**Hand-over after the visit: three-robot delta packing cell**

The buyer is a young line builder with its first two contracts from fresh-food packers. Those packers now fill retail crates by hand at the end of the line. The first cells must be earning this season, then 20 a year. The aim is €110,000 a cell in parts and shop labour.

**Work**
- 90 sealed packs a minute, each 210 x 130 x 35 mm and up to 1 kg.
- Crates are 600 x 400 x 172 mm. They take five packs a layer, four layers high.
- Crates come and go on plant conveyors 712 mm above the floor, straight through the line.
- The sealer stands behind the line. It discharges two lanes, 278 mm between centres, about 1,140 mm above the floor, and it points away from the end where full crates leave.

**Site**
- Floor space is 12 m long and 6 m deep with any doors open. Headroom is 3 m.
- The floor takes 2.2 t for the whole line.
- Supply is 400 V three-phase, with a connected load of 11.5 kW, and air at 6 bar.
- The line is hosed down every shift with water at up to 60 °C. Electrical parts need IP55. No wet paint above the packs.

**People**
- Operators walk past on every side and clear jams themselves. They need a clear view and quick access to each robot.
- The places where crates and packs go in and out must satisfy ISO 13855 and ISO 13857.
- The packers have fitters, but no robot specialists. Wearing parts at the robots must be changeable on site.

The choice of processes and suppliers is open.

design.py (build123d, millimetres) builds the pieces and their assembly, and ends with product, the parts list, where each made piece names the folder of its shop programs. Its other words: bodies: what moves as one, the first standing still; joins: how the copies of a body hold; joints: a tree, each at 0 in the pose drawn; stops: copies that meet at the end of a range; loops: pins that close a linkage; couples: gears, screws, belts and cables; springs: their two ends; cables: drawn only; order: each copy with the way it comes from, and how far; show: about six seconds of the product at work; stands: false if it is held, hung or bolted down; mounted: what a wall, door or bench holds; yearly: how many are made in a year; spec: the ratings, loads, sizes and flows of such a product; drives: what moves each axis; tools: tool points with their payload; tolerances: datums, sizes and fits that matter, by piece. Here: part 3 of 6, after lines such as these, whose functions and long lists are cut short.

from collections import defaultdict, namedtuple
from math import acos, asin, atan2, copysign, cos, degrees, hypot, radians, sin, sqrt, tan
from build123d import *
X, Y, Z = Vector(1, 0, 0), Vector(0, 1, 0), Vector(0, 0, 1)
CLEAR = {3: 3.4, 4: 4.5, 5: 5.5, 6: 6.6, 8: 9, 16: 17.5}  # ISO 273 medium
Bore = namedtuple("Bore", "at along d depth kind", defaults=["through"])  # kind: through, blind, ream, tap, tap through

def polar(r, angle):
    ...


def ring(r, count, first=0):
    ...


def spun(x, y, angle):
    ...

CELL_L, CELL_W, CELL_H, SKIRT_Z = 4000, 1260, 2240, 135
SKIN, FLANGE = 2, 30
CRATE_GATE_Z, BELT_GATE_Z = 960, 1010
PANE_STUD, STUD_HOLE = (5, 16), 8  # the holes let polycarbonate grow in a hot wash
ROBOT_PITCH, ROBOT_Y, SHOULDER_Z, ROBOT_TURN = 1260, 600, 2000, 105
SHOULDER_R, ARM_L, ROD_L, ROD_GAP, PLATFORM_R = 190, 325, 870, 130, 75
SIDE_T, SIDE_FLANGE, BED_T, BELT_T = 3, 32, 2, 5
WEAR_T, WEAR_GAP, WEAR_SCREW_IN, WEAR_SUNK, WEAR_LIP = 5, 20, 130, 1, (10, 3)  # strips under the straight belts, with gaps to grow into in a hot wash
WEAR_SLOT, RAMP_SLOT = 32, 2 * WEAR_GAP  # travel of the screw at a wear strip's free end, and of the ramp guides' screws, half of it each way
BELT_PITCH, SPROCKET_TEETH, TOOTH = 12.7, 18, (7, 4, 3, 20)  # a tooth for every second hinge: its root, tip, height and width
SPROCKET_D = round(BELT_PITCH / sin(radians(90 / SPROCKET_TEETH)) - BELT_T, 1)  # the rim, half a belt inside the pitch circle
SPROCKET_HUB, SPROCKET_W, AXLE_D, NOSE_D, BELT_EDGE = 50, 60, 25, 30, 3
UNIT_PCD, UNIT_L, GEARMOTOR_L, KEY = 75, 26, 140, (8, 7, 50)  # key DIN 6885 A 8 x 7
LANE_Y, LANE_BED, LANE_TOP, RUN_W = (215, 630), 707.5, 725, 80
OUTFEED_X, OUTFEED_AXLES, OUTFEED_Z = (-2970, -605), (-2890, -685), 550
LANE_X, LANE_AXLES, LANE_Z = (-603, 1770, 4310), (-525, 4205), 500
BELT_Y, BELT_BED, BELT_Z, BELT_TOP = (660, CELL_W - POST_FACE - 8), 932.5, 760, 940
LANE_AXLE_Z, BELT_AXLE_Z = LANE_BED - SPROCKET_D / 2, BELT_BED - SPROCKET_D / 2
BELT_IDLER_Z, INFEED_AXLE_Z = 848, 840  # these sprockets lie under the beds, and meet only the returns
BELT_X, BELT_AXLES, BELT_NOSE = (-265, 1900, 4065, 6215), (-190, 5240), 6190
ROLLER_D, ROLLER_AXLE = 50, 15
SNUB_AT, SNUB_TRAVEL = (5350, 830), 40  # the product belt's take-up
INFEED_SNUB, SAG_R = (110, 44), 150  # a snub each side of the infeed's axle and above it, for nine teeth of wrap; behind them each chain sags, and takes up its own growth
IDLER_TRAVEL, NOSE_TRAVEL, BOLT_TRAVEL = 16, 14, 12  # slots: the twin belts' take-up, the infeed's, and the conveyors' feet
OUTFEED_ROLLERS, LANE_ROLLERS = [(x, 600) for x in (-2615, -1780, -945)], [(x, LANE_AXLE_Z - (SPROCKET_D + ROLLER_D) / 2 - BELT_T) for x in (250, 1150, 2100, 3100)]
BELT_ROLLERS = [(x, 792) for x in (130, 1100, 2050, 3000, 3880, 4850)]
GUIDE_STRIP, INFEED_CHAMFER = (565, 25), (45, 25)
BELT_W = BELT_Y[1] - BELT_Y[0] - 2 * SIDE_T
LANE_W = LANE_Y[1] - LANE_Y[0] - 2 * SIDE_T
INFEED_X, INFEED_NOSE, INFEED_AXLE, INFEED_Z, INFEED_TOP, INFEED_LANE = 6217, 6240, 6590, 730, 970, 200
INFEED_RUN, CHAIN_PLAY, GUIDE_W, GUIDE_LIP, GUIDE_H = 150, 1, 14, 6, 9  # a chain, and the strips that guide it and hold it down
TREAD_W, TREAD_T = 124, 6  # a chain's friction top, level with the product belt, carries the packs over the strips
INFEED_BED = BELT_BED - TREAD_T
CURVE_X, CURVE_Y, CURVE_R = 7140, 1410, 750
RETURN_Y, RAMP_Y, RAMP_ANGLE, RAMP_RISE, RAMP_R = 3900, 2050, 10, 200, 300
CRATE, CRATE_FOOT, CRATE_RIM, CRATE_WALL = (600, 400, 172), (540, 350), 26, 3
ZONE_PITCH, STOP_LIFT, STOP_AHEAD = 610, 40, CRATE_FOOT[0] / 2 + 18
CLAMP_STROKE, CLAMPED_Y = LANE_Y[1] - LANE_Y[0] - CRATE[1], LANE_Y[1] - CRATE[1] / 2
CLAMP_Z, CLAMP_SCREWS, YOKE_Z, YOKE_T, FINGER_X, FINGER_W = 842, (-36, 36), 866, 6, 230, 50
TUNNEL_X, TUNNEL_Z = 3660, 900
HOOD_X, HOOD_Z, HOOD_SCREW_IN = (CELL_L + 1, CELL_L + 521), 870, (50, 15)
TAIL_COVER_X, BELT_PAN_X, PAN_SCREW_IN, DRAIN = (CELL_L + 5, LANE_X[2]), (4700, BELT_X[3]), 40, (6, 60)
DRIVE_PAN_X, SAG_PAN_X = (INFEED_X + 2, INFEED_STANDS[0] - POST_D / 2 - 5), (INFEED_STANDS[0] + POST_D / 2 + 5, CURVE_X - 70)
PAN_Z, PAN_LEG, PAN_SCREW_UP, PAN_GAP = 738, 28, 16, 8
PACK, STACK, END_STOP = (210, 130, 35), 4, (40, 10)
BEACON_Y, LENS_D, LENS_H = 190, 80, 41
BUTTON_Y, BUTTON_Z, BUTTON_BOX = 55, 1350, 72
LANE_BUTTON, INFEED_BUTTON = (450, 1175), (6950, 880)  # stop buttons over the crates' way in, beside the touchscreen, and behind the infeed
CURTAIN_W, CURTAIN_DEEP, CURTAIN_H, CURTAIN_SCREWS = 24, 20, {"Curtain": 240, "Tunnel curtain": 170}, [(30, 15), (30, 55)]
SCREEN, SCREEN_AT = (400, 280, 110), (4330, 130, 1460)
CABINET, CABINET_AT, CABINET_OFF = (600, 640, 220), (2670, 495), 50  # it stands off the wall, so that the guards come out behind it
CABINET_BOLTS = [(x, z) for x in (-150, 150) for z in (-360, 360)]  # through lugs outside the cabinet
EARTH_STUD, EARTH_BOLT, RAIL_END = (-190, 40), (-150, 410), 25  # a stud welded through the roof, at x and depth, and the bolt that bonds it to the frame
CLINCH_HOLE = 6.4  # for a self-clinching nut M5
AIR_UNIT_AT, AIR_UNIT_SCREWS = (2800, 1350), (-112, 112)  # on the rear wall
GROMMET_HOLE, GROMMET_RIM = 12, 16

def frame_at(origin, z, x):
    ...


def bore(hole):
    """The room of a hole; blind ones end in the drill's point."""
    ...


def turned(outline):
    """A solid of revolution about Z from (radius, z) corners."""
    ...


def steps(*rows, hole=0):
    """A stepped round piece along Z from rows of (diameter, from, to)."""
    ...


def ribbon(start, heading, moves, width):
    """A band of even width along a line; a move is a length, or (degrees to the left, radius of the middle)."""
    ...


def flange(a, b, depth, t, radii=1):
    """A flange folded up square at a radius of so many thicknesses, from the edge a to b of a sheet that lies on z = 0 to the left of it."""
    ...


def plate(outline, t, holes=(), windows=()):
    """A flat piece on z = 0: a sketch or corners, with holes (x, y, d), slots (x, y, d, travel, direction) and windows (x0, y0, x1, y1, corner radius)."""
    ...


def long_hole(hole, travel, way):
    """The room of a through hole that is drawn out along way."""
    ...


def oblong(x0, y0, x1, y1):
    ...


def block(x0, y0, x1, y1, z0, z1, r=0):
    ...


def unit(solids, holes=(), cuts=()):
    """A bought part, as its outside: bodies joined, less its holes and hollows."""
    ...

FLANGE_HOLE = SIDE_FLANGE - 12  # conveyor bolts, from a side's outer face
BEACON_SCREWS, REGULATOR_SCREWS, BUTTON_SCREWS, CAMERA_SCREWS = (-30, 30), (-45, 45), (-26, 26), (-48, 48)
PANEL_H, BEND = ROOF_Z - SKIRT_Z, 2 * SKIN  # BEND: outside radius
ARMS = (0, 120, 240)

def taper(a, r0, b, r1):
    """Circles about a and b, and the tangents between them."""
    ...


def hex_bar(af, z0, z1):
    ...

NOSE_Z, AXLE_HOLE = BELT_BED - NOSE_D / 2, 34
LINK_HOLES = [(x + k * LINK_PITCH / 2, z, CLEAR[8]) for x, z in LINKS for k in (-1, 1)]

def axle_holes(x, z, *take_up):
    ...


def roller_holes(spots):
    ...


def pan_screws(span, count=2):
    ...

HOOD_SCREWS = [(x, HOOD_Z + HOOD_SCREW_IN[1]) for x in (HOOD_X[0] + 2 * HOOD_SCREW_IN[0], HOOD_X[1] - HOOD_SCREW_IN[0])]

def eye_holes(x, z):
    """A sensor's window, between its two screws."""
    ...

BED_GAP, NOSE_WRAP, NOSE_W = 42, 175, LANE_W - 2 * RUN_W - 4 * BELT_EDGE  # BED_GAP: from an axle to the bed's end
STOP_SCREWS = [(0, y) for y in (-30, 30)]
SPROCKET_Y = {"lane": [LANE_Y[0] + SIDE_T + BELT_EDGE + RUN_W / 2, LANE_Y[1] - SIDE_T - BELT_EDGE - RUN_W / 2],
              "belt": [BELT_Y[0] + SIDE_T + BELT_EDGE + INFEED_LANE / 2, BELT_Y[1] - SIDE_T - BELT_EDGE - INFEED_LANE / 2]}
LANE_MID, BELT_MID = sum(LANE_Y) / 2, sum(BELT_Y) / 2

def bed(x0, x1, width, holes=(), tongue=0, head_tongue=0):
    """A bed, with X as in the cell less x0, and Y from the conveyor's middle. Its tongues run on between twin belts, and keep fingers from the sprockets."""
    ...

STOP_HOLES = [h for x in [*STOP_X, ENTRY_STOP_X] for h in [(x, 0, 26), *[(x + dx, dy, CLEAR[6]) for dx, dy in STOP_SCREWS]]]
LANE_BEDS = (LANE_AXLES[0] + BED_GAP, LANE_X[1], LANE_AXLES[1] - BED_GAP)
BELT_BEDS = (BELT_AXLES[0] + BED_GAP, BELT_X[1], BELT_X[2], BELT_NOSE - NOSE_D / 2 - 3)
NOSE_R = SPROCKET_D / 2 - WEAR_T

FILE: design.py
Wear = namedtuple("Wear", "x0 x1 count rows")  # so many strips end to end, in rows from the conveyor's middle
TWIN_ROWS = [y - LANE_MID for y in SPROCKET_Y["lane"]]
WEAR = {"Outfeed": Wear(OUTFEED_AXLES[0] + BED_GAP, OUTFEED_AXLES[1] - BED_GAP, 1, TWIN_ROWS), "Lane": Wear(LANE_BEDS[0], LANE_BEDS[-1], 2, TWIN_ROWS),
        "Belt": Wear(BELT_BEDS[0], BELT_BEDS[-1], 3, (-190, 0, 190))}
TRACK_PLAY = 0.05  # a twin belt's inner edge runs along its strip's lip; its clearance lies outside


def wear_layout(kind):
    """A strip's length, its screws from its middle, and the middles of all strips."""
    x0, x1, count, rows = WEAR[kind]
    pitch = (x1 - x0) // count
    return pitch - WEAR_GAP, (pitch - WEAR_GAP) / 2 - WEAR_SCREW_IN, [(x0 + (k + 0.5) * pitch, y) for k in range(count) for y in rows]


def wear_holes(kind):
    """In the bed: a hole where the belt runs onto a strip, and a slot where it runs off."""
    _, screw, middles = wear_layout(kind)
    return [hole for x, y in middles for hole in ((x + screw, y, CLEAR[5]), (x - screw, y, CLEAR[5], WEAR_SLOT, 0))]


def wear_strip(kind, lipped=True):
    length, screw, _ = wear_layout(kind)
    half, edge = RUN_W / 2, RUN_W / 2 + TRACK_PLAY
    side = [(edge + WEAR_LIP[0], 0), (edge + WEAR_LIP[0], WEAR_T + WEAR_LIP[1]), (edge, WEAR_T + WEAR_LIP[1]), (edge, WEAR_T)] if lipped else [(half, 0), (half, WEAR_T)]
    with BuildPart() as part:
        with BuildSketch(Plane.YZ):
            Polygon((-half, WEAR_T), (-half, 0), *side, align=None)
        extrude(amount=length / 2, both=True)
        with BuildSketch(Plane.XZ):
            Trapezoid(length, 2 * WEAR_T, 30, align=(Align.CENTER, Align.MIN))
        extrude(amount=RUN_W, both=True, mode=Mode.INTERSECT)
        with Locations([(k * screw, 0) for k in (-1, 1)]):
            add(sunk_hole(WEAR_T - WEAR_SUNK), mode=Mode.SUBTRACT)
    return part.part


def make_outfeed_wear_strip():
    return wear_strip("Outfeed")


def make_lane_wear_strip():
    return wear_strip("Lane")


def make_belt_wear_strip():
    return wear_strip("Belt", lipped=False)


def make_outfeed_bed():
    """Its tongues run on between the sprockets, to meet the nose and the crate lane's bed."""
    a, b, end = BED_GAP, OUTFEED_AXLES[1] - OUTFEED_AXLES[0] - BED_GAP, OUTFEED_X[1] - OUTFEED_AXLES[0]
    half = [(0, NOSE_W / 2), (a, NOSE_W / 2), (a, LANE_W / 2), (b, LANE_W / 2), (b, NOSE_W / 2), (end, NOSE_W / 2)]
    return plate([(x, -y) for x, y in half] + half[::-1], BED_T, [(x - OUTFEED_AXLES[0], *rest) for x, *rest in wear_holes("Outfeed")])


def make_outfeed_nose():
    with BuildPart() as part:
        extrude(ribbon((0, NOSE_R - BED_T / 2), 180, [(NOSE_WRAP, NOSE_R - BED_T / 2)], BED_T), amount=NOSE_W)
    return part.part


def make_lane_head_bed():
    return bed(*LANE_BEDS[:2], LANE_W, STOP_HOLES + wear_holes("Lane"), head_tongue=LANE_BEDS[0] - LANE_X[0])


def make_lane_tail_bed():
    return bed(*LANE_BEDS[1:], LANE_W, STOP_HOLES + wear_holes("Lane"), LANE_X[2] + 2 * SIDE_T - LANE_BEDS[2])


def make_belt_head_bed():
    return bed(*BELT_BEDS[:2], BELT_W, wear_holes("Belt"))


def make_belt_middle_bed():
    return bed(*BELT_BEDS[1:3], BELT_W, wear_holes("Belt"))


def make_belt_tail_bed():
    return bed(*BELT_BEDS[2:], BELT_W, wear_holes("Belt"))


def drains(length):
    """Slots along a pan's middle, too narrow for a finger."""
    count = max(1, round(length / 300))
    return [((k + 0.5) * length / count, 0, *DRAIN, 0) for k in range(count)]


def flange_screws(span, count, ys):
    return [(x - span[0], k * ((ys[1] - ys[0]) / 2 - FLANGE_HOLE), CLEAR[6]) for x in pan_screws(span, count) for k in (-1, 1)]


def make_tail_cover():
    """Closes the crate lane's tail from below and from the end; the bed's tongue lies on its upper edge."""
    length, half = TAIL_COVER_X[1] - TAIL_COVER_X[0], (LANE_Y[1] - LANE_Y[0]) / 2
    with BuildPart() as part:
        add(plate(oblong(0, -half, length, half), SIDE_T, flange_screws(TAIL_COVER_X, 2, LANE_Y) + drains(length)))
        add(flange((length, -half), (length, half), LANE_BED - WEAR_T - BED_T - LANE_Z + SIDE_T, SIDE_T))
    return part.part


def make_belt_pan():
    """Under the product belt's tail; its lip rises between the sides' flanges to the return."""
    length, half = BELT_PAN_X[1] - BELT_PAN_X[0], (BELT_Y[1] - BELT_Y[0]) / 2
    lip, root = half - SIDE_FLANGE - 2, -BEND
    outline = [(root, lip), (0, lip), (0, half), (length, half)]
    with BuildPart() as part:
        add(plate([(x, -y) for x, y in outline] + outline[::-1], SKIN, flange_screws(BELT_PAN_X, 3, BELT_Y) + drains(length)))
        add(flange((root, lip), (root, -lip), BELT_ROLLERS[-1][1] + ROLLER_D / 2 - PAN_GAP - BELT_Z, SKIN))
    return part.part


def channel(length, width, leg, screws, d, holes=(), wall=0):
    """Along X, with its floor on z = 0 and its legs up; screws: along it and up the legs. A wall so high closes its end at x = 0."""
    half, start = width / 2 - BEND, BEND * (wall > 0)
    relief = SKIN * (wall > 0)
    with BuildPart() as part:
        add(plate(oblong(start, -half, length, half), SKIN, holes))
        add(flange((start + relief, -half), (length, -half), leg, SKIN))
        add(flange((length, half), (start + relief, half), leg, SKIN))
        if wall:
            add(flange((start, half - relief), (start, relief - half), wall, SKIN))
        for x, z in screws:
            add(bore(Bore((x, -width / 2, z), Y, d, width)), mode=Mode.SUBTRACT)
    return part.part


def infeed_pan(span, wall=0):
    length = span[1] - span[0]
    return channel(length, BELT_W, PAN_LEG, [(x - span[0], PAN_SCREW_UP) for x in pan_screws(span)], CLINCH_HOLE, drains(length), wall)


def make_drive_pan():
    return infeed_pan(DRIVE_PAN_X)


def make_sag_pan():
    return infeed_pan(SAG_PAN_X)


def make_nose_pan():
    """At the infeed's upper end, which its wall closes up to the chains."""
    return infeed_pan(DRIVE_PAN_X, INFEED_BED - NOSE_D - BELT_T - TREAD_T - PAN_GAP - PAN_Z)


def make_belt_tunnel():
    """Drawn upside down."""
    top = BELT_GATE_Z + SKIN
    return channel(HOOD_X[1] - HOOD_X[0], BELT_Y[1] - BELT_Y[0] + 2 * SKIN, top - HOOD_Z, [(x - HOOD_X[0], top - z) for x, z in HOOD_SCREWS], CLEAR[6])


def make_tunnel_roof():
    half = (LANE_Y[1] - LANE_Y[0]) / 2 + SIDE_T
    return plate(oblong(0, -half, LANE_X[2] - TUNNEL_X, half), SKIN)


ROLLERS = {"Nose": (NOSE_D, BELT_W), "Belt": (ROLLER_D, BELT_W), "Lane": (ROLLER_D, LANE_W)}  # diameter, and length over the axle


def roller_threads(kind):
    return [Bore((0, 0, 0), Z, 8, 20, "tap"), Bore((0, 0, ROLLERS[kind][1]), -Z, 8, 20, "tap")]


def roller_axle(kind):
    """It stands between the conveyor's sides; its shoulders locate the roller's two ball bearings."""
    length = ROLLERS[kind][1]
    return unit([steps((ROLLER_AXLE, 0, 12), (ROLLER_AXLE + 3, 12, length - 12), (ROLLER_AXLE, length - 12, length))], roller_threads(kind))


def roller(kind):
    d, length = ROLLERS[kind]
    return unit([steps((d, 2, length - 2))], cuts=[steps((ROLLER_AXLE + 0.1, 0, 11.95), (d - 3, 11.95, length - 11.95), (ROLLER_AXLE + 0.1, length - 11.95, length))])


def make_nose_roller():
    return roller("Nose")


def make_nose_roller_axle():
    return roller_axle("Nose")


def make_belt_roller():
    return roller("Belt")


def make_belt_roller_axle():
    return roller_axle("Belt")


def make_lane_roller():
    return roller("Lane")


def make_lane_roller_axle():
    return roller_axle("Lane")


KEY_DEPTH, KEYWAY_TOP = 4, AXLE_D / 2 + 3.3  # DIN 6885
AXLE_PLAY = 0.05
AXLE_R = (AXLE_D - AXLE_PLAY) / 2


def axle_layout(kind, driven):
    """Its ends and its keys along the axle, from the outer face of the side without the gearmotor."""
    y0, y1 = LANE_Y if kind == "lane" else BELT_Y
    keys = [y - y0 for y in SPROCKET_Y[kind]] + [y1 - y0 + GEARMOTOR_L - 55]
    return -UNIT_L, y1 - y0 + (GEARMOTOR_L - 15 if driven else UNIT_L), keys if driven else []


def axle_profile(start, end):
    """Radius and place; each end has a lead-in."""
    return [(AXLE_R - 0.4, start), (AXLE_R, start + 2), (AXLE_R, end - 2), (AXLE_R - 0.4, end)]


def axle(kind, driven):
    """Along X, with its keyways up."""
    start, end, keys = axle_layout(kind, driven)
    with BuildPart() as part:
        with BuildSketch():
            Polygon((start, 0), (end, 0), *[(x, r) for r, x in reversed(axle_profile(start, end))], align=None)
        revolve(axis=Axis.X)
        if keys:
            with BuildSketch(Plane.XY.offset(AXLE_D / 2 - KEY_DEPTH)), Locations([(x, 0) for x in keys]):
                SlotOverall(KEY[2], KEY[0])
            extrude(amount=AXLE_D, mode=Mode.SUBTRACT)
    return part.part


def make_lane_drive_axle():
    return axle("lane", True)


def make_lane_idler_axle():
    return axle("lane", False)


def make_belt_drive_axle():
    return axle("belt", True)


def make_belt_idler_axle():
    return axle("belt", False)


def make_key():
    with BuildSketch() as outline:
        SlotOverall(KEY[2], KEY[0])
    return plate(outline.sketch, KEY[1])


def keyed_bore(z0, z1):
    return [steps((AXLE_D, z0, z1)), block(-KEY[0] / 2, 0, KEY[0] / 2, KEYWAY_TOP, z0, z1)]


SPROCKET_GRUB = Bore((0, -SPROCKET_HUB / 2, SPROCKET_W / 2 - 8), Y, 8, (SPROCKET_HUB - AXLE_D) / 2 + 1, "tap through")
INSERT_GRUB = Bore((0, -18.5, UNIT_L - 5), Y, 6, 18.5 - AXLE_D / 2 + 1, "tap through")


def teeth(play=0):
    """A sprocket's teeth, or with play the pockets that they enter."""
    (root, tip, high, wide), r = TOOTH, SPROCKET_D / 2
    with BuildPart() as part:
        with BuildSketch(), PolarLocations(0, SPROCKET_TEETH):
            Polygon((r - 1, -root / 2 - play), (r + high + play, -tip / 2 - play), (r + high + play, tip / 2 + play), (r - 1, root / 2 + play), align=None)
        extrude(amount=wide / 2 + play, both=True)
    return part.part


def make_sprocket():
    half = SPROCKET_W / 2
    return unit([steps((SPROCKET_HUB, -half, -15), (SPROCKET_D, -15, 15), (SPROCKET_HUB, 15, half)), teeth()], [SPROCKET_GRUB], keyed_bore(-half - 1, half + 1))


UNIT_HOLES, HOUSING_T = [Bore((x, y, 0), Z, 8, 12, "tap through") for x, y in ring(UNIT_PCD / 2, 4, 45)], 11


def make_flange_housing():
    """The oval flange of the compact series 005: 95 x 60, its two holes 75 apart."""
    with BuildSketch() as oval:
        for hole in UNIT_HOLES[::2]:
            add(taper((0, 0), 30, hole.at[:2], 10))
    return unit([plate(oval.sketch, HOUSING_T, [(*hole.at[:2], 10) for hole in UNIT_HOLES[::2]]), steps((56, HOUSING_T, 16))], cuts=[steps((37.1, -1, 2), (47.1, 2, 14), (37.1, 14, UNIT_L + 1))])


def make_flange_insert():
    return unit([steps((47, 2.05, 13.95), (37, 13.95, UNIT_L), hole=AXLE_D)], [INSERT_GRUB])


MOTOR_HANG = frame_at((-30, 0, 92), -Y, X)  # beside the output shaft, and out from the conveyor's side
TERMINAL_TURN, TERMINAL_GLAND, PULSE_PLUG = {"Gearmotor": 0, "Tracking gearmotor": -90}, (88, 0, 198), (60, 0, GEARMOTOR_L + 35)


def gearmotor(terminal_turn, encoder):
    """A worm gearmotor on its output flange at z = 0, the motor hanging toward -Y."""
    worm_case = block(-85, -72, 52, 66, 42, GEARMOTOR_L - 6, 12)
    ribs = [block(-89, -66, -80, 60, z, z + 5) for z in range(52, 125, 14)] + [Rot(0, 0, a) * block(-4, -62, 4, 62, 130, GEARMOTOR_L - 1) for a in (45, -45)]
    heads = [Pos(x, y) * hex_bar(10, GEARMOTOR_L - 6, GEARMOTOR_L + 2) for x, y in ring(58, 4, 45)]
    motor = [steps((90, 70, 82), (124, 82, 96), (112, 96, 108)), block(-62, -62, 62, 62, 108, 228, 36), turned([(0, 228), (70, 228), (70, 256), (56, 272), (0, 272)]),
             Rot(0, 0, terminal_turn) * block(60, -44, 108, 44, 106, TERMINAL_GLAND[2], 8)]
    pulse = [steps((58, GEARMOTOR_L + 6, GEARMOTOR_L + 55)), block(20, -10, PULSE_PLUG[0], 10, PULSE_PLUG[2] - 10, PULSE_PLUG[2] + 10, 3)] if encoder else []
    return unit([steps((100, 0, 12), (56, 12, 42), (84, 42, GEARMOTOR_L), (62, GEARMOTOR_L, GEARMOTOR_L + 6)), worm_case, *ribs, *heads, *[MOTOR_HANG * m for m in motor], *pulse],
                UNIT_HOLES, [steps((40.1, -1, 60), (64.1, 60, 120), (40.1, 120, GEARMOTOR_L - 6))])


def make_gearmotor():
    return gearmotor(TERMINAL_TURN["Gearmotor"], False)


def make_tracking_gearmotor():
    return gearmotor(TERMINAL_TURN["Tracking gearmotor"], True)


def make_hollow_shaft():
    return unit([steps((40, 2, 60.05), (64, 60.05, 119.95), (40, 119.95, GEARMOTOR_L - 8))], cuts=keyed_bore(0, GEARMOTOR_L))


def wrap(radius):
    return radius + BELT_T / 2


def belt_line(wheels):
    """Start, heading and moves of a loop that runs clockwise round wheels (x, y, d); one with a negative d lies outside it."""
    rims = [(Vector(x, y), copysign(wrap(abs(d) / 2), d)) for x, y, d in wheels]
    runs = [(sqrt((b - a).length ** 2 - (rb - ra) ** 2), degrees(atan2((b - a).Y, (b - a).X) + asin((rb - ra) / (b - a).length))) for (a, ra), (b, rb) in zip(rims, rims[1:] + rims[:1])]
    moves = []
    for (length, before), (_, after), (_, r) in zip(runs, runs[1:] + runs[:1], rims[1:] + rims[:1]):
        moves += [length, ((after - before) % 360 - 360 * (r > 0), abs(r))]
    return rims[0][0] + Y.rotate(Axis.Z, runs[0][1]) * rims[0][1], runs[0][1], moves


POCKET_PLAY = 0.1


def belt(wheels, width, rows=(0,)):
    """In the XY plane, with Z across. Its hinged modules are drawn as one band, with the rows of pockets only where it lies on a sprocket"""
    with BuildPart() as part:
        extrude(ribbon(*belt_line(wheels), BELT_T), amount=width / 2, both=True)
        with Locations([(x, y, z) for x, y, d in wheels if d == SPROCKET_D for z in rows]):
            add(teeth(POCKET_PLAY), mode=Mode.SUBTRACT)
    return part.part


def make_outfeed_belt():
    wheels = [(x, LANE_AXLE_Z, SPROCKET_D) for x in OUTFEED_AXLES] + [(*OUTFEED_ROLLERS[k], -ROLLER_D) for k in (-1, 0)]
    return belt([(x - OUTFEED_AXLES[0], z - LANE_AXLE_Z, d) for x, z, d in wheels], RUN_W)


def make_lane_belt():
    return belt([(x - LANE_AXLES[0], 0, SPROCKET_D) for x in LANE_AXLES], RUN_W)


def make_product_belt():
    wheels = [(BELT_AXLES[0], BELT_AXLE_Z, SPROCKET_D), (BELT_NOSE, NOSE_Z, NOSE_D), (*SNUB_AT, -ROLLER_D), (BELT_AXLES[1], BELT_IDLER_Z, SPROCKET_D)]
    wheels += [(*BELT_ROLLERS[k], -ROLLER_D) for k in (-1, 0)]
    return belt([(x - BELT_AXLES[0], z - BELT_AXLE_Z, d) for x, z, d in wheels], BELT_W - 2 * BELT_EDGE, [y - BELT_MID for y in SPROCKET_Y["belt"]])


# The infeed is a U: two J-shaped turns, one higher than the other, and a ramp between them. A turn's origin is its centre.
TURN_RUN, RAMP_L = CURVE_X - INFEED_X, RETURN_Y - CURVE_Y
INNER_R = CURVE_R - (BELT_Y[1] - BELT_Y[0])
LANE_R = [CURVE_Y - y for y in SPROCKET_Y["belt"]]
RAIL_R = [r + side * (INFEED_LANE / 2 + BELT_EDGE + SKIN / 2) for r, side in zip(LANE_R, (-1, 1))]
RETURN_Z, RETURN_RUN = 782, 100  # the track under the chains' return in the turns, and its straight ends
INFEED_NOSE_AT, INFEED_SNUBS = (INFEED_NOSE, INFEED_BED - NOSE_D / 2), [(INFEED_AXLE + k * INFEED_SNUB[0], INFEED_AXLE_Z + INFEED_SNUB[1]) for k in (-1, 1)]
TAIL_ROLLER = (INFEED_SNUBS[0][0], RETURN_Z + BELT_T + ROLLER_D / 2)  # turns the returns up to the upper nose
RETURN_BOLT_Z = RETURN_Z - 2
RAMP_RUN, RAMP_EASE = RAMP_RISE / tan(radians(RAMP_ANGLE)), RAMP_R * tan(radians(RAMP_ANGLE / 2))
GUIDE_R = dict(zip(("Outer lane outer guide", "Outer lane inner guide", "Inner lane outer guide", "Inner lane inner guide"),
                   [r + side * (INFEED_RUN / 2 + CHAIN_PLAY + GUIDE_W / 2) for r in LANE_R for side in (1, -1)]))
CURVE_SCREWS = (-80, -45, -10)  # degrees round a turn


def turn_plan(radius, width, hand=1, run=TURN_RUN):
    return ribbon((-run, -hand * radius), 0, [run, (hand * 90, radius)], width)


def ramp_moves(lift=0):
    """The ramp's line, or one that runs lift above it."""
    return [RAMP_Y - CURVE_Y - RAMP_EASE, (RAMP_ANGLE, RAMP_R - lift), hypot(RAMP_RUN, RAMP_RISE) - 2 * RAMP_EASE, (-RAMP_ANGLE, RAMP_R + lift), RETURN_Y - RAMP_Y - RAMP_RUN - RAMP_EASE]


def on_slope(along, lift):
    """A point so far up the ramp's slope and so far over its bed, from the ramp's start on top of the bed."""
    return Vector(RAMP_Y - CURVE_Y, -BED_T / 2) + Vector(along, lift + BED_T / 2).rotate(Axis.Z, RAMP_ANGLE)


def ramp_rollers():
    """One holds the return down in the bend at the ramp's foot; two carry it, on the slope and at the head. Along the ramp, and height."""
    foot, head = Vector(RAMP_Y - CURVE_Y - RAMP_EASE, RAMP_R - BED_T / 2), Vector(RAMP_Y - CURVE_Y + RAMP_RUN + RAMP_EASE, RAMP_RISE - RAMP_R - BED_T / 2)
    spots = [foot + Vector(*polar(RAMP_R - BED_T / 2 - BELT_T - ROLLER_D / 2, RAMP_ANGLE / 2 - 90)), on_slope(RAMP_RUN / 2, -TREAD_T - ROLLER_D / 2),
             head + Vector(*polar(RAMP_R + BED_T / 2 - TREAD_T - ROLLER_D / 2, RAMP_ANGLE / 2 + 90))]
    return [(p.X, p.Y + RETURN_Z) for p in spots]


def turn_side(radius, hand):
    """hand: 1 in the lower turn and -1 in the upper, whose nose roller sits in the take-up's slots."""
    holes = axle_holes(INFEED_AXLE, INFEED_AXLE_Z) + roller_holes([INFEED_NOSE_AT, *INFEED_SNUBS]) + LINK_HOLES[-1:] if hand > 0 else roller_holes([TAIL_ROLLER])
    holes += roller_holes([(CURVE_X - RETURN_RUN / 2, RETURN_BOLT_Z)]) + [(x, PAN_Z + PAN_SCREW_UP, CLEAR[6]) for span in (DRIVE_PAN_X, SAG_PAN_X) for x in pan_screws(span)]
    holes += [(INFEED_BUTTON[0], INFEED_BUTTON[1] + z, CLEAR[4]) for z in BUTTON_SCREWS if hand > 0 and radius < CURVE_R / 2]
    hole = lambda x, z, d: Bore((x - CURVE_X, -hand * radius - SIDE_T / 2, z - INFEED_Z), Y, d, SIDE_T)
    with BuildPart() as part:
        extrude(turn_plan(radius, SIDE_T, hand), amount=INFEED_TOP - INFEED_Z)
        with BuildSketch(Plane.XZ.offset(hand * radius)), Locations((-TURN_RUN, INFEED_TOP - INFEED_Z)):
            Polygon((0, 0), (0, -INFEED_CHAMFER[1]), (INFEED_CHAMFER[0], 0), align=None)
        extrude(amount=SIDE_T, both=True, mode=Mode.SUBTRACT)
        for spot in holes:
            add(bore(hole(*spot)), mode=Mode.SUBTRACT)
        if hand < 0:
            add(long_hole(hole(INFEED_NOSE - NOSE_TRAVEL / 2, INFEED_NOSE_AT[1], CLEAR[8]), NOSE_TRAVEL, X), mode=Mode.SUBTRACT)
    return part.part


def make_lower_outer_turn():
    return turn_side(CURVE_R - SIDE_T / 2, 1)


def make_lower_inner_turn():
    return turn_side(INNER_R + SIDE_T / 2, 1)


def make_upper_outer_turn():
    return turn_side(CURVE_R - SIDE_T / 2, -1)


def make_upper_inner_turn():
    return turn_side(INNER_R + SIDE_T / 2, -1)


def turn_rail(radius):
    with BuildPart() as part:
        extrude(turn_plan(radius, SKIN, run=TURN_RUN - 60), amount=INFEED_TOP - INFEED_BED)
    return part.part


def make_outer_rail():
    return turn_rail(RAIL_R[0])


def make_inner_rail():
    return turn_rail(RAIL_R[1])


def make_turn_bed():
    return plate(turn_plan(CURVE_Y - BELT_MID, BELT_W, run=CURVE_X - INFEED_NOSE - NOSE_D / 2 - 3), BED_T, [(*polar(r, angle), CLEAR[5]) for r in GUIDE_R.values() for angle in CURVE_SCREWS])


RETURN_HOLES = [Bore(at + Z * (RETURN_BOLT_Z - RETURN_Z), way * side, 8, 15, "tap") for r, side in ((INNER_R + SIDE_T, 1), (CURVE_R - SIDE_T, -1))
                for at, way in ((Vector(-RETURN_RUN / 2, -r), -Y), (Vector(r, RETURN_RUN / 2), X))]


def make_return_track():
    """The chains run on z = 0, by their plain edges and under its lips."""
    def band(radius, width, z0, z1):
        with BuildPart() as part:
            extrude(Plane.XY.offset(z0) * ribbon((-RETURN_RUN, -radius), 0, [RETURN_RUN, (90, radius), RETURN_RUN], width), amount=z1 - z0)
        return part.part

    way, top = INFEED_RUN + 2 * CHAIN_PLAY, BELT_T + CHAIN_PLAY
    rows = ((TREAD_W + 4 * CHAIN_PLAY, -TREAD_T - CHAIN_PLAY, 0), (way, 0, top), (way - 2 * GUIDE_LIP, top, GUIDE_H))
    return unit([band(CURVE_Y - BELT_MID, BELT_W, -15, GUIDE_H)], RETURN_HOLES, [band(r, *row) for r in LANE_R for row in rows])


GUIDE_ROWS = ((GUIDE_W, 0, BELT_T + CHAIN_PLAY), (GUIDE_W + 2 * GUIDE_LIP, BELT_T + CHAIN_PLAY, GUIDE_H))  # a T: width, from, to
RAMP_SCREWS = [(Vector(60, 0), Y), (Vector(RAMP_Y - CURVE_Y - 70, 0), Y), *[(on_slope(along, 0), Y.rotate(Axis.Z, RAMP_ANGLE)) for along in (70, RAMP_RUN - 70)], (Vector(RAMP_L - 60, RAMP_RISE), Y)]


SUNK_HEAD = (11.2, 3.1)  # ISO 10642 M5


def sunk_hole(top=GUIDE_H):
    """Through a strip that lies on z = 0, for a screw whose head ends at this height."""
    r, head = CLEAR[5] / 2, SUNK_HEAD[0] / 2
    return turned([(0, -1), (r, -1), (r, top - head + r), (head + 2, top + 2), (0, top + 2)])


def curve_guide(name):
    """A quarter turn of the strip: a chain's edge slides along its stem and under its head."""
    r = GUIDE_R[name]
    with BuildPart() as part:
        for width, z0, z1 in GUIDE_ROWS:
            extrude(Plane.XY.offset(z0) * ribbon((0, -r), 0, [(90, r)], width), amount=z1 - z0)
        with Locations([polar(r, angle) for angle in CURVE_SCREWS]):
            add(sunk_hole(), mode=Mode.SUBTRACT)
    return part.part


def make_outer_lane_outer_guide():
    return curve_guide("Outer lane outer guide")


def make_outer_lane_inner_guide():
    return curve_guide("Outer lane inner guide")


def make_inner_lane_outer_guide():
    return curve_guide("Inner lane outer guide")


def make_inner_lane_inner_guide():
    return curve_guide("Inner lane inner guide")


def make_ramp_guide():
    """Fast at its head, where the chain runs on; at its foot it has a gap to grow into."""
    with BuildPart() as part:
        for width, y0, y1 in GUIDE_ROWS:
            foot, *rest = ramp_moves((y0 + y1 + BED_T) / 2)
            extrude(ribbon((WEAR_GAP, (y0 + y1) / 2), 0, [foot - WEAR_GAP, *rest], y1 - y0), amount=width / 2, both=True)
        for at, up in RAMP_SCREWS:
            add(frame_at(at, up, Z) * sunk_hole(), mode=Mode.SUBTRACT)
    return part.part


def make_ramp_bed():
    """A hole for the screw at each guide's head, and slots for the others."""
    with BuildPart() as part:
        extrude(ribbon((0, -BED_T / 2), 0, ramp_moves(), BED_T), amount=BELT_W)
        for r in GUIDE_R.values():
            *sliding, fast = [Bore(at + Z * (r - INNER_R - SIDE_T), -up, CLEAR[5], BED_T) for at, up in RAMP_SCREWS]
            add(bore(fast), mode=Mode.SUBTRACT)
            for hole in sliding:
                add(long_hole(hole, RAMP_SLOT, Z.cross(hole.along)), mode=Mode.SUBTRACT)
    return part.part


def ramp_edge(z):
    a = RAMP_Y - CURVE_Y
    return [(0, z), (a, z), (a + RAMP_RUN, z + RAMP_RISE), (RAMP_L, z + RAMP_RISE)]


def make_ramp_side():
    bolts = [(RETURN_RUN / 2, RETURN_BOLT_Z), (RAMP_L - RETURN_RUN / 2, RETURN_BOLT_Z + RAMP_RISE), *ramp_rollers()]
    return plate(ramp_edge(0) + ramp_edge(INFEED_TOP - INFEED_Z)[::-1], SIDE_T, [(x, z - INFEED_Z, CLEAR[8]) for x, z in bolts])


def make_ramp_rail():
    high = INFEED_TOP - INFEED_BED
    return plate(ribbon((0, high / 2), 0, ramp_moves((high + BED_T) / 2), high), SKIN)


CHAIN_END_X = CURVE_X - RETURN_RUN


def chain_end(wheels, lift, thickness):
    """A layer of a chain's end, lift outside its hinges: from the carrying run round the nose and the wheels to the return track. X points from the track toward the nose."""
    top, low = INFEED_BED, RETURN_Z + BELT_T
    start, heading, moves = belt_line([(0, (top + low) / 2, top - low), *[(CHAIN_END_X - x, z, d) for x, z, d in [(*INFEED_NOSE_AT, NOSE_D), *wheels]]])
    return ribbon(start + Y * lift, heading, [(move[0], move[1] - copysign(lift, move[0])) if isinstance(move, tuple) else move for move in moves[:-1]], thickness)


def infeed_belt(radius):
    """A side-flexing chain about the lower turn's centre, on the floor. Its links and their friction tops are drawn as two bands, with pockets only at the sprocket"""
    snubs = [(*at, -ROLLER_D - 2 * TREAD_T) for at in INFEED_SNUBS]
    drive = [snubs[0], (INFEED_AXLE, INFEED_AXLE_Z, SPROCKET_D), snubs[1], (CHAIN_END_X - SAG_R / 2, RETURN_Z + BELT_T + SAG_R, 2 * SAG_R)]
    with BuildPart() as part:
        for width, t, lift in ((INFEED_RUN, BELT_T, 0), (TREAD_W, TREAD_T, (BELT_T + TREAD_T) / 2)):
            runs = ((INFEED_BED + BELT_T / 2, lift), (RETURN_Z + BELT_T / 2, -lift))
            for hand, corner, wheels in ((1, Vector(0, 0, 0), drive), (-1, Vector(0, RAMP_L, RAMP_RISE), [(*TAIL_ROLLER, ROLLER_D)])):
                for z, off in runs:
                    extrude(Pos(corner + Z * (z + off - t / 2)) * turn_plan(radius, width, hand, RETURN_RUN), amount=t)
                end = Plane(origin=corner + Vector(-RETURN_RUN, -hand * radius - width / 2), x_dir=-X, z_dir=Y)
                extrude(end * chain_end(wheels, lift, t), amount=width)
            for z, off in runs:
                extrude(Plane.YZ.offset(radius - width / 2) * ribbon((0, z + off), 0, ramp_moves((BELT_T + BED_T) / 2 + off), t), amount=width)
        add(frame_at((INFEED_AXLE - CURVE_X, -radius, INFEED_AXLE_Z), Y, -X) * teeth(POCKET_PLAY), mode=Mode.SUBTRACT)
    return part.part


def make_outer_chain():
    return infeed_belt(LANE_R[0])


def make_inner_chain():
    return infeed_belt(LANE_R[1])


STOP_BODY_HOLES = [Bore((x, y, 0), -Z, 6, 12, "tap") for x, y in STOP_SCREWS]


def make_stop_cylinder():
    """Hangs from z = 0."""
    return unit([block(-26, -40, 26, 40, -110, 0, 6)], STOP_BODY_HOLES, [steps((40.1, -100, -12), (24.1, -12, 1))])


def make_stop_rod():
    """Raised."""
    return steps((40, -60, -12), (24, -12, STOP_LIFT + BED_T + WEAR_T + 2))


CLAMP_BODY, CLAMP_PLATE, CLAMP_RODS, PISTON, PISTON_Z = (90, 28, 50), (55, 67), (-16, 16), (12, 6), (9, 19)  # PISTON: its bore and its rod
YOKE_SCREWS = [(x, sum(CLAMP_PLATE) / 2) for x in (-25, 25)]
CLAMP_BODY_HOLES = [Bore((x, 0, 0), Z, 5, 11, "tap") for x in CLAMP_SCREWS]
CLAMP_PLATE_HOLES = [Bore((x, YOKE_Z - CLAMP_Z, z), -Y, 5, 12, "tap") for x, z in YOKE_SCREWS]

def make_clamp_cylinder():
    """Its foot stands on the guide's outer face at z = 0; it clamps by drawing its rods in."""
    w, h, length = CLAMP_BODY
    end = PISTON_Z[1] + CLAMP_STROKE
    return unit([block(-w / 2, -h / 2, w / 2, h / 2, 0, length, 3)], CLAMP_BODY_HOLES, [Pos(x, 0) * steps((PISTON[0] + 0.1, 4, end), (PISTON[1] + 0.1, end, length + 1)) for x in CLAMP_RODS])


def make_clamp_rod():
    """Clamping."""
    return unit([block(-36, -CLAMP_BODY[1] / 2, 36, YOKE_Z - CLAMP_Z, *CLAMP_PLATE), *[Pos(x, 0) * steps((PISTON[0], *PISTON_Z), (PISTON[1], PISTON_Z[1], CLAMP_PLATE[0])) for x in CLAMP_RODS]], CLAMP_PLATE_HOLES)


def make_clamp_yoke():
    """Lies on the cylinder's plate, with the guide's outer face at y = 0; its fingers reach through the guide."""
    back, front, tip = -CLAMP_PLATE[1] - 5, -CLAMP_PLATE[0] + 15, SIDE_T + CLAMP_STROKE
    half = [(FINGER_X + FINGER_W / 2, back), (FINGER_X + FINGER_W / 2, tip), (FINGER_X - FINGER_W / 2, tip), (FINGER_X - FINGER_W / 2, front)]
    with BuildSketch() as outline:
        Polygon(*half, *[(-x, y) for x, y in reversed(half)], align=None)
        fillet(outline.vertices(), 8)
    return plate(outline.sketch, YOKE_T, [(x, -z, CLEAR[6]) for x, z in YOKE_SCREWS])


# ================================================================ the work: crates and packs
def make_crate():
    length, width, high = CRATE
    rim_z = high - CRATE_RIM
    with BuildPart() as part:
        for z, size in ((0, CRATE_FOOT), (rim_z, (length - 24, width - 14))):
            with BuildSketch(Plane.XY.offset(z)):
                RectangleRounded(*size, 16)
        loft()
        add(block(-length / 2, -width / 2, length / 2, width / 2, rim_z, high, 14))
        with BuildPart(mode=Mode.SUBTRACT):
            for z, size in ((CRATE_WALL, CRATE_FOOT), (high + 1, (length - 18, width - 8))):
                with BuildSketch(Plane.XY.offset(z)):
                    RectangleRounded(size[0] - 2 * CRATE_WALL, size[1] - 2 * CRATE_WALL, 13)
            loft()
        with BuildSketch(Plane.XZ):
            with Locations((0, high + 900 - 18)):
                Circle(900)
            with Locations([(x, rim_z - 12) for x in (-110, 0, 110)]):
                SlotOverall(90, 12)
        extrude(amount=width, both=True, mode=Mode.SUBTRACT)
    return part.part


def make_bale_arm():
    half = CRATE[1] / 2
    return unit([block(-8, 10 - half, 8, half - 10, -10, 0), block(-8, -half + 1, 8, half - 1, 0, 4)])


def packs(count):
    with BuildPart() as part:
        for k in range(count):
            with BuildSketch(Plane.XY.offset(k * PACK[2])):
                RectangleRounded(PACK[0] - 18, PACK[1] - 18, 14)
            with BuildSketch(Plane.XY.offset((k + 1) * PACK[2] - 6)):
                RectangleRounded(PACK[0] - 8, PACK[1] - 8, 16)
            loft()
            add(block(-PACK[0] / 2, -PACK[1] / 2, PACK[0] / 2, PACK[1] / 2, (k + 1) * PACK[2] - 6, (k + 1) * PACK[2], 18))
    return part.part


def make_pack():
    return packs(1)


def make_pack_stack():
    return packs(STACK)


# ================================================================ controls
BEACON_NECK = 210


def make_beacon_base():
    return unit([block(-22, -40, 22, 40, 0, 10, 6), turned([(0, 10), (20, 10), (12.5, 36), (12.5, 105), (LENS_D / 2, 125), (LENS_D / 2, BEACON_NECK), (0, BEACON_NECK)])],
                [*[Bore((0, y, 0), Z, CLEAR[4], 10) for y in BEACON_SCREWS], Bore((0, 0, 0), Z, GROMMET_RIM + 2, 20, "blind")])


def make_lens():
    return steps((LENS_D - 2, 0, 2), (LENS_D, 2, LENS_H))


BUTTON_DEPTH = 55


def make_stop_box():
    half = BUTTON_BOX / 2
    return unit([block(-half, -half, half, half, 0, BUTTON_DEPTH, 8)], [*[Bore((0, y, 0), Z, CLEAR[4], BUTTON_DEPTH) for y in BUTTON_SCREWS], Bore((0, 0, 0), Z, GROMMET_RIM + 2, 15, "blind")],
                [Pos(0, y) * steps((10, 12, BUTTON_DEPTH + 1)) for y in BUTTON_SCREWS])


def make_stop_button():
    return turned([(0, 0), (12, 0), (12, 16), (20, 18), (20, 26), (12, 32), (0, 33)])


SCREEN_SCREWS = [(x, z) for x in (-120, 40) for z in (-50, 50)]
SCREEN_HOLES = [Bore((x, z, 0), Z, 6, 12, "tap") for x, z in SCREEN_SCREWS]
BRACKET_SHEET, BRACKET_ROOT = 8, (1110, 1210)  # the heights between which the screen's bracket is welded on
BEZEL_AT, BEZEL = (-45, 45), (250, 170, 6)


def make_screen_bracket():
    """Its short leg is welded to the end panel at x = 0; the touchscreen sits under z = 0, and Y points down from its middle."""
    reach, bend, (low, high) = SCREEN_AT[0] - CELL_L, 3 * BRACKET_SHEET, (SCREEN_AT[2] - z for z in BRACKET_ROOT)
    outline = [(bend, low), (bend, high), (70, high), (reach - 145, -75), (reach + 65, -75), (reach + 65, 75), (110, low)]
    with BuildPart() as part:
        add(plate(outline, BRACKET_SHEET, [(reach + x, z, CLEAR[6]) for x, z in SCREEN_SCREWS]))
        add(flange((bend, low), (bend, high), 80, BRACKET_SHEET, 2))
    return part.part


def make_touchscreen_case():
    return unit([block(-SCREEN[0] / 2, -SCREEN[1] / 2, SCREEN[0] / 2, SCREEN[1] / 2, 0, SCREEN[2], 6)], SCREEN_HOLES)


def make_touchscreen_bezel():
    return plate(oblong(-BEZEL[0] / 2, -BEZEL[1] / 2, BEZEL[0] / 2, BEZEL[1] / 2), BEZEL[2], windows=[(-85, -55, 75, 60, 2)])


def make_touchscreen_glass():
    return block(-85, -55, 75, 60, 0, BEZEL[2] - 1, 2)


def make_push_button():
    return steps((36, 0, 6), (28, 6, 14))


AIR_INLET = Bore((0, -100, 38), Y, 20.955, 14, "blind")  # G1/2, ISO 228


def make_air_regulator():
    """Regulator and manifold; the inlet at its foot is G1/2."""
    return unit([block(-60, -30, 60, 50, 0, 6, 4), block(-34, -30, 34, 50, 6, 70, 6), Pos(0, 10) * steps((46, 70, 88)), frame_at((0, -30, 38), -Y, X) * steps((50, 0, 70))],
                [*[Bore((x, 0, 0), Z, CLEAR[4], 6) for x in REGULATOR_SCREWS], AIR_INLET])


SUPPLY_PORT = Bore((0, -100, 38), Y, AIR_INLET.d, AIR_INLET.depth, "blind")


def make_air_unit():
    """From its foot up: the works' G1/2 inlet, a shut-off with a knob for a padlock, the filter, and the dump valve with its coil."""
    return unit([block(-20, -122, 20, 122, 0, 4, 4), block(-35, -100, 35, 100, 4, 72, 6), Pos(0, -65) * steps((44, 72, 96)), steps((50, 72, 130)), block(-16, 50, 16, 85, 72, 110, 3)],
                [*[Bore((0, y, 0), Z, CLEAR[6], 4) for y in AIR_UNIT_SCREWS], SUPPLY_PORT])


CURTAIN_TAB_T = 12


def curtain_threads(hand):
    return [Bore((hand * x, y, 0), Z, 4, CURTAIN_TAB_T, "tap through") for x, y in CURTAIN_SCREWS]


def light_curtain(kind, hand):
    """Its beams leave or enter the face on z = 0, and its tab points toward hand * X."""
    tab = block(0, 0, hand * (CURTAIN_SCREWS[0][0] + 12), CURTAIN_SCREWS[1][1] + 15, 0, CURTAIN_TAB_T, 2)
    return unit([block(-CURTAIN_W / 2, 0, CURTAIN_W / 2, CURTAIN_H[kind], 0, CURTAIN_DEEP, 2), tab], curtain_threads(hand))


def make_curtain_emitter():
    return light_curtain("Curtain", 1)


def make_curtain_receiver():
    return light_curtain("Curtain", -1)


def make_tunnel_curtain_emitter():
    return light_curtain("Tunnel curtain", -1)


def make_tunnel_curtain_receiver():
    return light_curtain("Tunnel curtain", 1)


def make_camera():
    return unit([block(-60, -30, 60, 30, 0, 6, 4), block(-36, -45, 36, 45, 6, 86, 8), frame_at((0, -45, 46), -Y, X) * steps((52, 0, 40), (76, 40, 58))], [Bore((x, 0, 0), Z, CLEAR[4], 6) for x in CAMERA_SCREWS])


EYE_POST, EYE_SCREWS = (60, 200), (140, 180)
EYE_MID, EYE_WINDOW, SENSOR_PLATE = sum(EYE_SCREWS) / 2, 16, (60, 18, 32)  # the plate: below, above and beside its window
EYE_POST_HOLES = [Bore((0, y, BRACKET_SHEET), -Z, CLEAR[4], BRACKET_SHEET) for y in EYE_SCREWS]


def make_eye_post():
    return unit([plate(oblong(-EYE_POST[0] / 2, 0, EYE_POST[0] / 2, EYE_POST[1]), BRACKET_SHEET)], EYE_POST_HOLES)


EYE_HOLES = [Bore((0, y, 0), Z, 4, 9, "tap") for y in EYE_SCREWS]


def make_photo_eye():
    return unit([block(-12, EYE_SCREWS[0] - 10, 12, EYE_SCREWS[1] + 10, 0, 32, 3)], EYE_HOLES)


def make_muting_sensor():
    return unit([block(-10, EYE_SCREWS[0] - 8, 10, EYE_SCREWS[1] + 8, 0, CURTAIN_DEEP, 3)], EYE_HOLES)


def make_sensor_plate():
    """Welded outside a conveyor's rear side, with X up; a sensor lies along it"""
    below, above, half = SENSOR_PLATE
    with BuildSketch() as outline, Locations(((above - below) / 2, 0)):
        RectangleRounded(below + above, 2 * half, 5)
    return plate(outline.sketch, SIDE_T, eye_holes(0, 0))


# the cabinet's gear: its place on the mounting plate, its width, height and depth
GEAR = {"Inverter": ([(x, -170) for x in (-30, 55, 140, 225)], (72, 145, 130)), "Isolator": ([(-200, 140)], (70, 100, 80)), "Contactor": ([(-185, -15), (-120, -15)], (55, 100, 90)),
        "Inverter breaker": ([(-135, -170)], (54, 90, 75)), "Power supply": ([(-225, -170)], (80, 125, 120)), "Safety relay": ([(-60, 140)], (90, 125, 110)),
        "Controller": ([(120, 140)], (220, 125, 100)), "Terminal rail": ([(55, 260)], (300, 34, 75))}
CABINET_WALL, GEAR_Z, GEAR_FOOT, ENTRY_Z, KNOB_D, LUG = 1.5, 17, 6, 60, 44, (36, 5)
GEAR_PLATE, PLATE_SCREWS = (540, 600, 3), [(x, y) for x in (-255, 255) for y in (-285, 285)]  # on blind bosses, so that no hole passes the back wall
TOP_ENTRIES, FOOT_ENTRIES = (-70, -30, 30, 65, 100, 140, 180, 0), (-282, -30, 55, 140, 225, 12.5, 97.5, 182.5, -85)
TOP_GLANDS, FOOT_GLANDS = (6, 6, 6, 6, 14, 14, 14, 5), (15, 10, 10, 10, 10, 5, 5, 5, 5)  # the cables that they grip
VENT, VENT_FRAME, VENT_T, DOOR_STUD = 92, 116, 14, (-150, 200)
VENTS = {"Filter fan": frame_at((-CABINET[0] / 2, 0, 150), -X, Y), "Outlet filter": frame_at((CABINET[0] / 2, 110, 150), X, Y)}
VENT_HOLES = [Bore((x, y, 0), Z, 4, 10, "tap") for x in (-52, 52) for y in (-52, 52)]


def gear_screws(name):
    spots, size = GEAR[name]
    return [(x, y + k * (size[1] / 2 + 8)) for x, y in spots for k in (-1, 1)]


GEAR_HOLES = [Bore((x, y, GEAR_PLATE[2]), -Z, 4, GEAR_PLATE[2], "tap through") for name in GEAR for x, y in gear_screws(name)]
CABINET_HOLES = [Bore((x, y, GEAR_Z - GEAR_PLATE[2]), -Z, 5, 8, "tap") for x, y in PLATE_SCREWS]
EARTH_SEAT, EARTH_L = frame_at((EARTH_STUD[0], CABINET[1] / 2, EARTH_STUD[1]), Y, X), 15
CABINET_DOOR_SCREWS = [(k * (CABINET[0] / 2 - 14), y) for k in (-1, 1) for y in (-200, 200)]
CABINET_DOOR_HOLES = [Bore((x, y, CABINET[2]), -Z, 6, 14, "tap") for x, y in CABINET_DOOR_SCREWS]


def make_cabinet():
    w, h, deep = CABINET[0] / 2, CABINET[1] / 2, CABINET[2]
    entries = [(frame_at((x, k * h, ENTRY_Z), Y * k, X), d) for k, xs, ds in ((1, TOP_ENTRIES, TOP_GLANDS), (-1, FOOT_ENTRIES, FOOT_GLANDS)) for x, d in zip(xs, ds)]
    glands = [seat * body for seat, d in entries for body in (hex_bar(d + 13, 0, 6), steps((d + 11, 6, 24)))]
    openings = [seat * steps((d + 0.2, -3, 25)) for seat, d in entries]
    for seat in VENTS.values():
        openings += [seat * block(-VENT / 2, -VENT / 2, VENT / 2, VENT / 2, -2, 1), *[seat * Pos(hole.at) * steps((CLEAR[4], -2, 1)) for hole in VENT_HOLES]]
    shell = unit([block(-w, -h, w, h, 0, deep, 4)], cuts=[block(CABINET_WALL - w, CABINET_WALL - h, w - CABINET_WALL, h - CABINET_WALL, CABINET_WALL, deep + 1, 3)])
    bosses = [Pos(*hole.at[:2]) * steps((14, CABINET_WALL, hole.at[2])) for hole in CABINET_HOLES]
    ears = [block(x - LUG[0] / 2, copysign(h - CABINET_WALL, y), x + LUG[0] / 2, y + copysign(LUG[0] / 2, y), 0, LUG[1]) for x, y in CABINET_BOLTS]
    lugs = [block(x - 13, y - 13, x + 13, y + 13, deep - 25, deep) for x, y in CABINET_DOOR_SCREWS]
    return unit([shell, *lugs, *glands, *bosses, *ears, EARTH_SEAT * steps((6, -EARTH_L, EARTH_L))],
                [*CABINET_HOLES, *CABINET_DOOR_HOLES, *[Bore((x, y, 0), Z, CLEAR[8], LUG[1]) for x, y in CABINET_BOLTS]], openings)


def make_mounting_plate():
    w, h, t = GEAR_PLATE
    return unit([plate(oblong(-w / 2, -h / 2, w / 2, h / 2), t, [(x, y, CLEAR[5]) for x, y in PLATE_SCREWS])], GEAR_HOLES)


def vent(deep):
    """Its louvred frame lies outside the cabinet's wall on z = 0, and it reaches so deep inside."""
    half, frame = VENT / 2 - 0.5, VENT_FRAME / 2
    louvres = [block(x - 3, -38, x + 3, 38, -1, VENT_T + 1) for x in range(-33, 34, 11)]
    return unit([block(-frame, -frame, frame, frame, 0, VENT_T, 4), block(-half, -half, half, half, -deep, 0, 4)], VENT_HOLES, [steps((84, -deep - 1, 0)), *louvres])


def make_filter_fan():
    return vent(45)


def make_outlet_filter():
    return vent(12)


def make_cabinet_door():
    holes = [*[(x, y, CLEAR[6]) for x, y in CABINET_DOOR_SCREWS], (*GEAR["Isolator"][0][0], KNOB_D + 1)]
    return unit([plate(oblong(-CABINET[0] / 2, -CABINET[1] / 2, CABINET[0] / 2, CABINET[1] / 2), SKIN, holes), Pos(DOOR_STUD) * steps((6, -15, 0))])


def gear(name):
    w, h, deep = GEAR[name][1]
    return unit([block(-w / 2, -h / 2, w / 2, h / 2, 0, deep, 4), block(-10, -h / 2 - 15, 10, h / 2 + 15, 0, GEAR_FOOT, 3)], [Bore((0, k * (h / 2 + 8), 0), Z, CLEAR[4], GEAR_FOOT) for k in (-1, 1)])


def make_inverter():
    return gear("Inverter")


def make_isolator():
    """Its shaft carries the knob out through the cabinet's door, on which its sealing collar bears."""
    door = CABINET[2] - GEAR_Z
    return unit([gear("Isolator"), steps((10, GEAR["Isolator"][1][2], door - 10), (KNOB_D + 16, door - 10, door), (KNOB_D, door, door + 10)), block(-6, -20, 6, 20, door + 10, door + 30, 3)])


def make_contactor():
    return gear("Contactor")


def make_inverter_breaker():
    return gear("Inverter breaker")


def make_power_supply():
    return gear("Power supply")


def make_safety_relay():
    return gear("Safety relay")


def make_terminal_rail():
    return gear("Terminal rail")


PLUG_R = 35


def make_mains_plug():
    """IEC 60309, 32 A, five poles."""
    return turned([(0, 0), (16, 0), (PLUG_R, 55), (PLUG_R, 125), (31.7, 125), (31.7, 170), (0, 170)])


def make_controller():
    return gear("Controller")


# ================================================================ fasteners
def cap_screw(d, length):
    """ISO 4762."""
    head, key = {3: (5.5, 2.5), 4: (7, 3), 5: (8.5, 4), 6: (10, 5), 8: (13, 6)}[d]
    return unit([turned([(0, -length), (d / 2 - 0.5, -length), (d / 2, 0.5 - length), (d / 2, 0), (head / 2, 0), (head / 2, 0.9 * d), (0.45 * head, d), (0, d)])], cuts=[hex_bar(key, 0.45 * d, d + 1)])


def button_screw(d, length):
    """ISO 7380."""
    head, key = {4: (7.6, 2.5), 5: (9.5, 3), 6: (10.5, 4)}[d]
    return unit([turned([(0, -length), (d / 2 - 0.5, -length), (d / 2, 0.5 - length), (d / 2, 0), (head / 2, 0), (head / 2, 0.08 * d), (0.45 * head, 0.22 * d), (0.42 * d, 0.55 * d), (0, 0.55 * d)])],
                cuts=[hex_bar(key, 0.2 * d, d)])


def sunk_screw(d, length):
    """ISO 10642."""
    head, high = SUNK_HEAD
    return unit([turned([(0, -length), (d / 2 - 0.5, -length), (d / 2, 0.5 - length), (d / 2, -high), (head / 2, 0), (0, 0)])], cuts=[hex_bar(3, -1.9, 1)])


def set_screw(d, length):
    """ISO 4026."""
    return unit([turned([(0, -length), (d / 2 - 1, -length), (d / 2, 1 - length), (d / 2, 0), (0, 0)])], cuts=[hex_bar(d / 2, -d / 2, 1)])


ACROSS_FLATS = {4: 7, 5: 8, 6: 10, 8: 13, 16: 24, 20: 30}


def hex_bolt(d, length):
    """ISO 4017."""
    return unit([hex_bar(ACROSS_FLATS[d], 0, {6: 4, 8: 5.3, 16: 10}[d]), turned([(0, -length), (d / 2 - 0.6, -length), (d / 2, 0.6 - length), (d / 2, 0), (0, 0)])])


NUT_H = {4: 3.2, 5: 4.7, 6: 5.2, 8: 6.8, 16: 14.8, 20: 10}


def nut(d):
    """ISO 4032; the M20 is the thin ISO 4035."""
    return unit([hex_bar(ACROSS_FLATS[d], 0, NUT_H[d])], cuts=[steps((d, -1, NUT_H[d] + 1))])


STUD_GRIP, FLANGE_NUT = 0.06, (11.8, 5)


def make_clinch_stud():
    """It stands out of a sheet that lies under z = 0. Its ribbed head, which the press sinks flush into the sheet, is drawn as a tight shank"""
    return steps((PANE_STUD[0] + STUD_GRIP, -SKIN, 0), (PANE_STUD[0], 0, PANE_STUD[1]))


def make_clinch_nut():
    """M5; its shank is pressed into a sheet that lies under z = 0."""
    return steps((CLINCH_HOLE, -0.9, 0), (8.7, 0, 2), hole=5)


def make_flange_nut():
    """DIN 6923."""
    d = PANE_STUD[0]
    return unit([steps((FLANGE_NUT[0], 0, 1)), hex_bar(ACROSS_FLATS[d], 1, FLANGE_NUT[1])], cuts=[steps((d, -1, FLANGE_NUT[1] + 1))])


def dowel(d, length):
    """ISO 2338."""
    return turned([(0, 0), (d / 2 - 0.5, 0), (d / 2, 0.5), (d / 2, length - 0.5), (d / 2 - 0.5, length), (0, length)])


# ================================================================ where everything goes, and in what order
places, bodies, fasteners = defaultdict(list), defaultdict(list, frame=[]), {}
joins, joints, loops, couples, springs, stops, drives, tools, cables, order = ([] for _ in range(10))
HOME = Location()


def xyz(vector):
    return [round(v, 10) + 0.0 for v in Vector(vector)]  # the forearms' parallelograms close only if their axes are true


def point(ref, *p):
    return (ref * Pos(*p)).position


def heading(ref, way):
    return (ref * Pos(way)).position - ref.position


def put(piece, place, body="frame"):
    places[piece].append(place)
    name = f"{piece}-{len(places[piece])}"
    bodies[body].append(name)
    return name


def bring(stage, names, way, travel, *further):
    """further: more straight moves on the way out."""
    stage.append({"put": list(names), **({"path": [xyz(way * travel), *map(xyz, further)]} if further else {"from": xyz(way), "travel": travel})})


def fit(stage, piece, place, way=Z, travel=60, body="frame", **held):
    """Sets one copy, which comes along way; held names what it is joined to, by kind of join."""
    name = put(piece, place, body)
    bring(stage, [name], way, travel)
    for kind, others in held.items():
        joins.extend([name, other, kind] for other in ([others] if isinstance(others, str) else others))
    return name


def fasten(stage, kind, d, length, spots, body="frame", travel=0, further=(), **held):
    """Screws, bolts, nuts or dowels at places whose Z all point out of the work."""
    standard = {"Cap screw": "ISO4762 M", "Button screw": "ISO7380 M", "Countersunk screw": "ISO10642 M", "Set screw": "ISO4026 M", "Bolt": "ISO4017 M", "Nut": "ISO4035 M" if d == 20 else "ISO4032 M", "Dowel": "ISO2338 "}[kind]
    size = f"{d}x{length}" if length else f"{d}"
    piece = f"{kind} {'' if kind == 'Dowel' else 'M'}{size}"
    fasteners[piece] = {"bought": standard + size, "finish": "stainless steel", "material": "stainless steel 304"}
    names = [put(piece, spot, body) for spot in spots]
    bring(stage, names, heading(spots[0], Z), travel or (length or 2 * d) + 10, *further)
    for join, other in held.items():
        joins.extend([name, other, join] for name in names)
    return names


def group(stage, name, inner, way, travel, *further):
    stage.append({"group": name, "steps": inner})
    bring(stage, ["@" + name], way, travel, *further)


def hinge(name, on, moves, at, axis, span=None, **more):
    joints.append({"name": name, "type": "hinge", "on": on, "moves": moves, "at": xyz(at), "axis": xyz(axis), **({"range": [round(v, 2) for v in span]} if span else {}), **more})


DOWN = Rot(180, 0, 0)


def arm_angles(platform):
    """The three arms' angles below the horizontal that bring the platform to this place."""
    angles = []
    for arm in ARMS:
        x, y = spun(platform[0], platform[1], -ROBOT_TURN - arm)
        x, z = x + PLATFORM_R - SHOULDER_R, platform[2]
        reach = hypot(x, z)
        angles.append(degrees(atan2(-z, x) - acos((reach ** 2 + y ** 2 + ARM_L ** 2 - ROD_L ** 2) / (2 * ARM_L * reach))))
    return angles
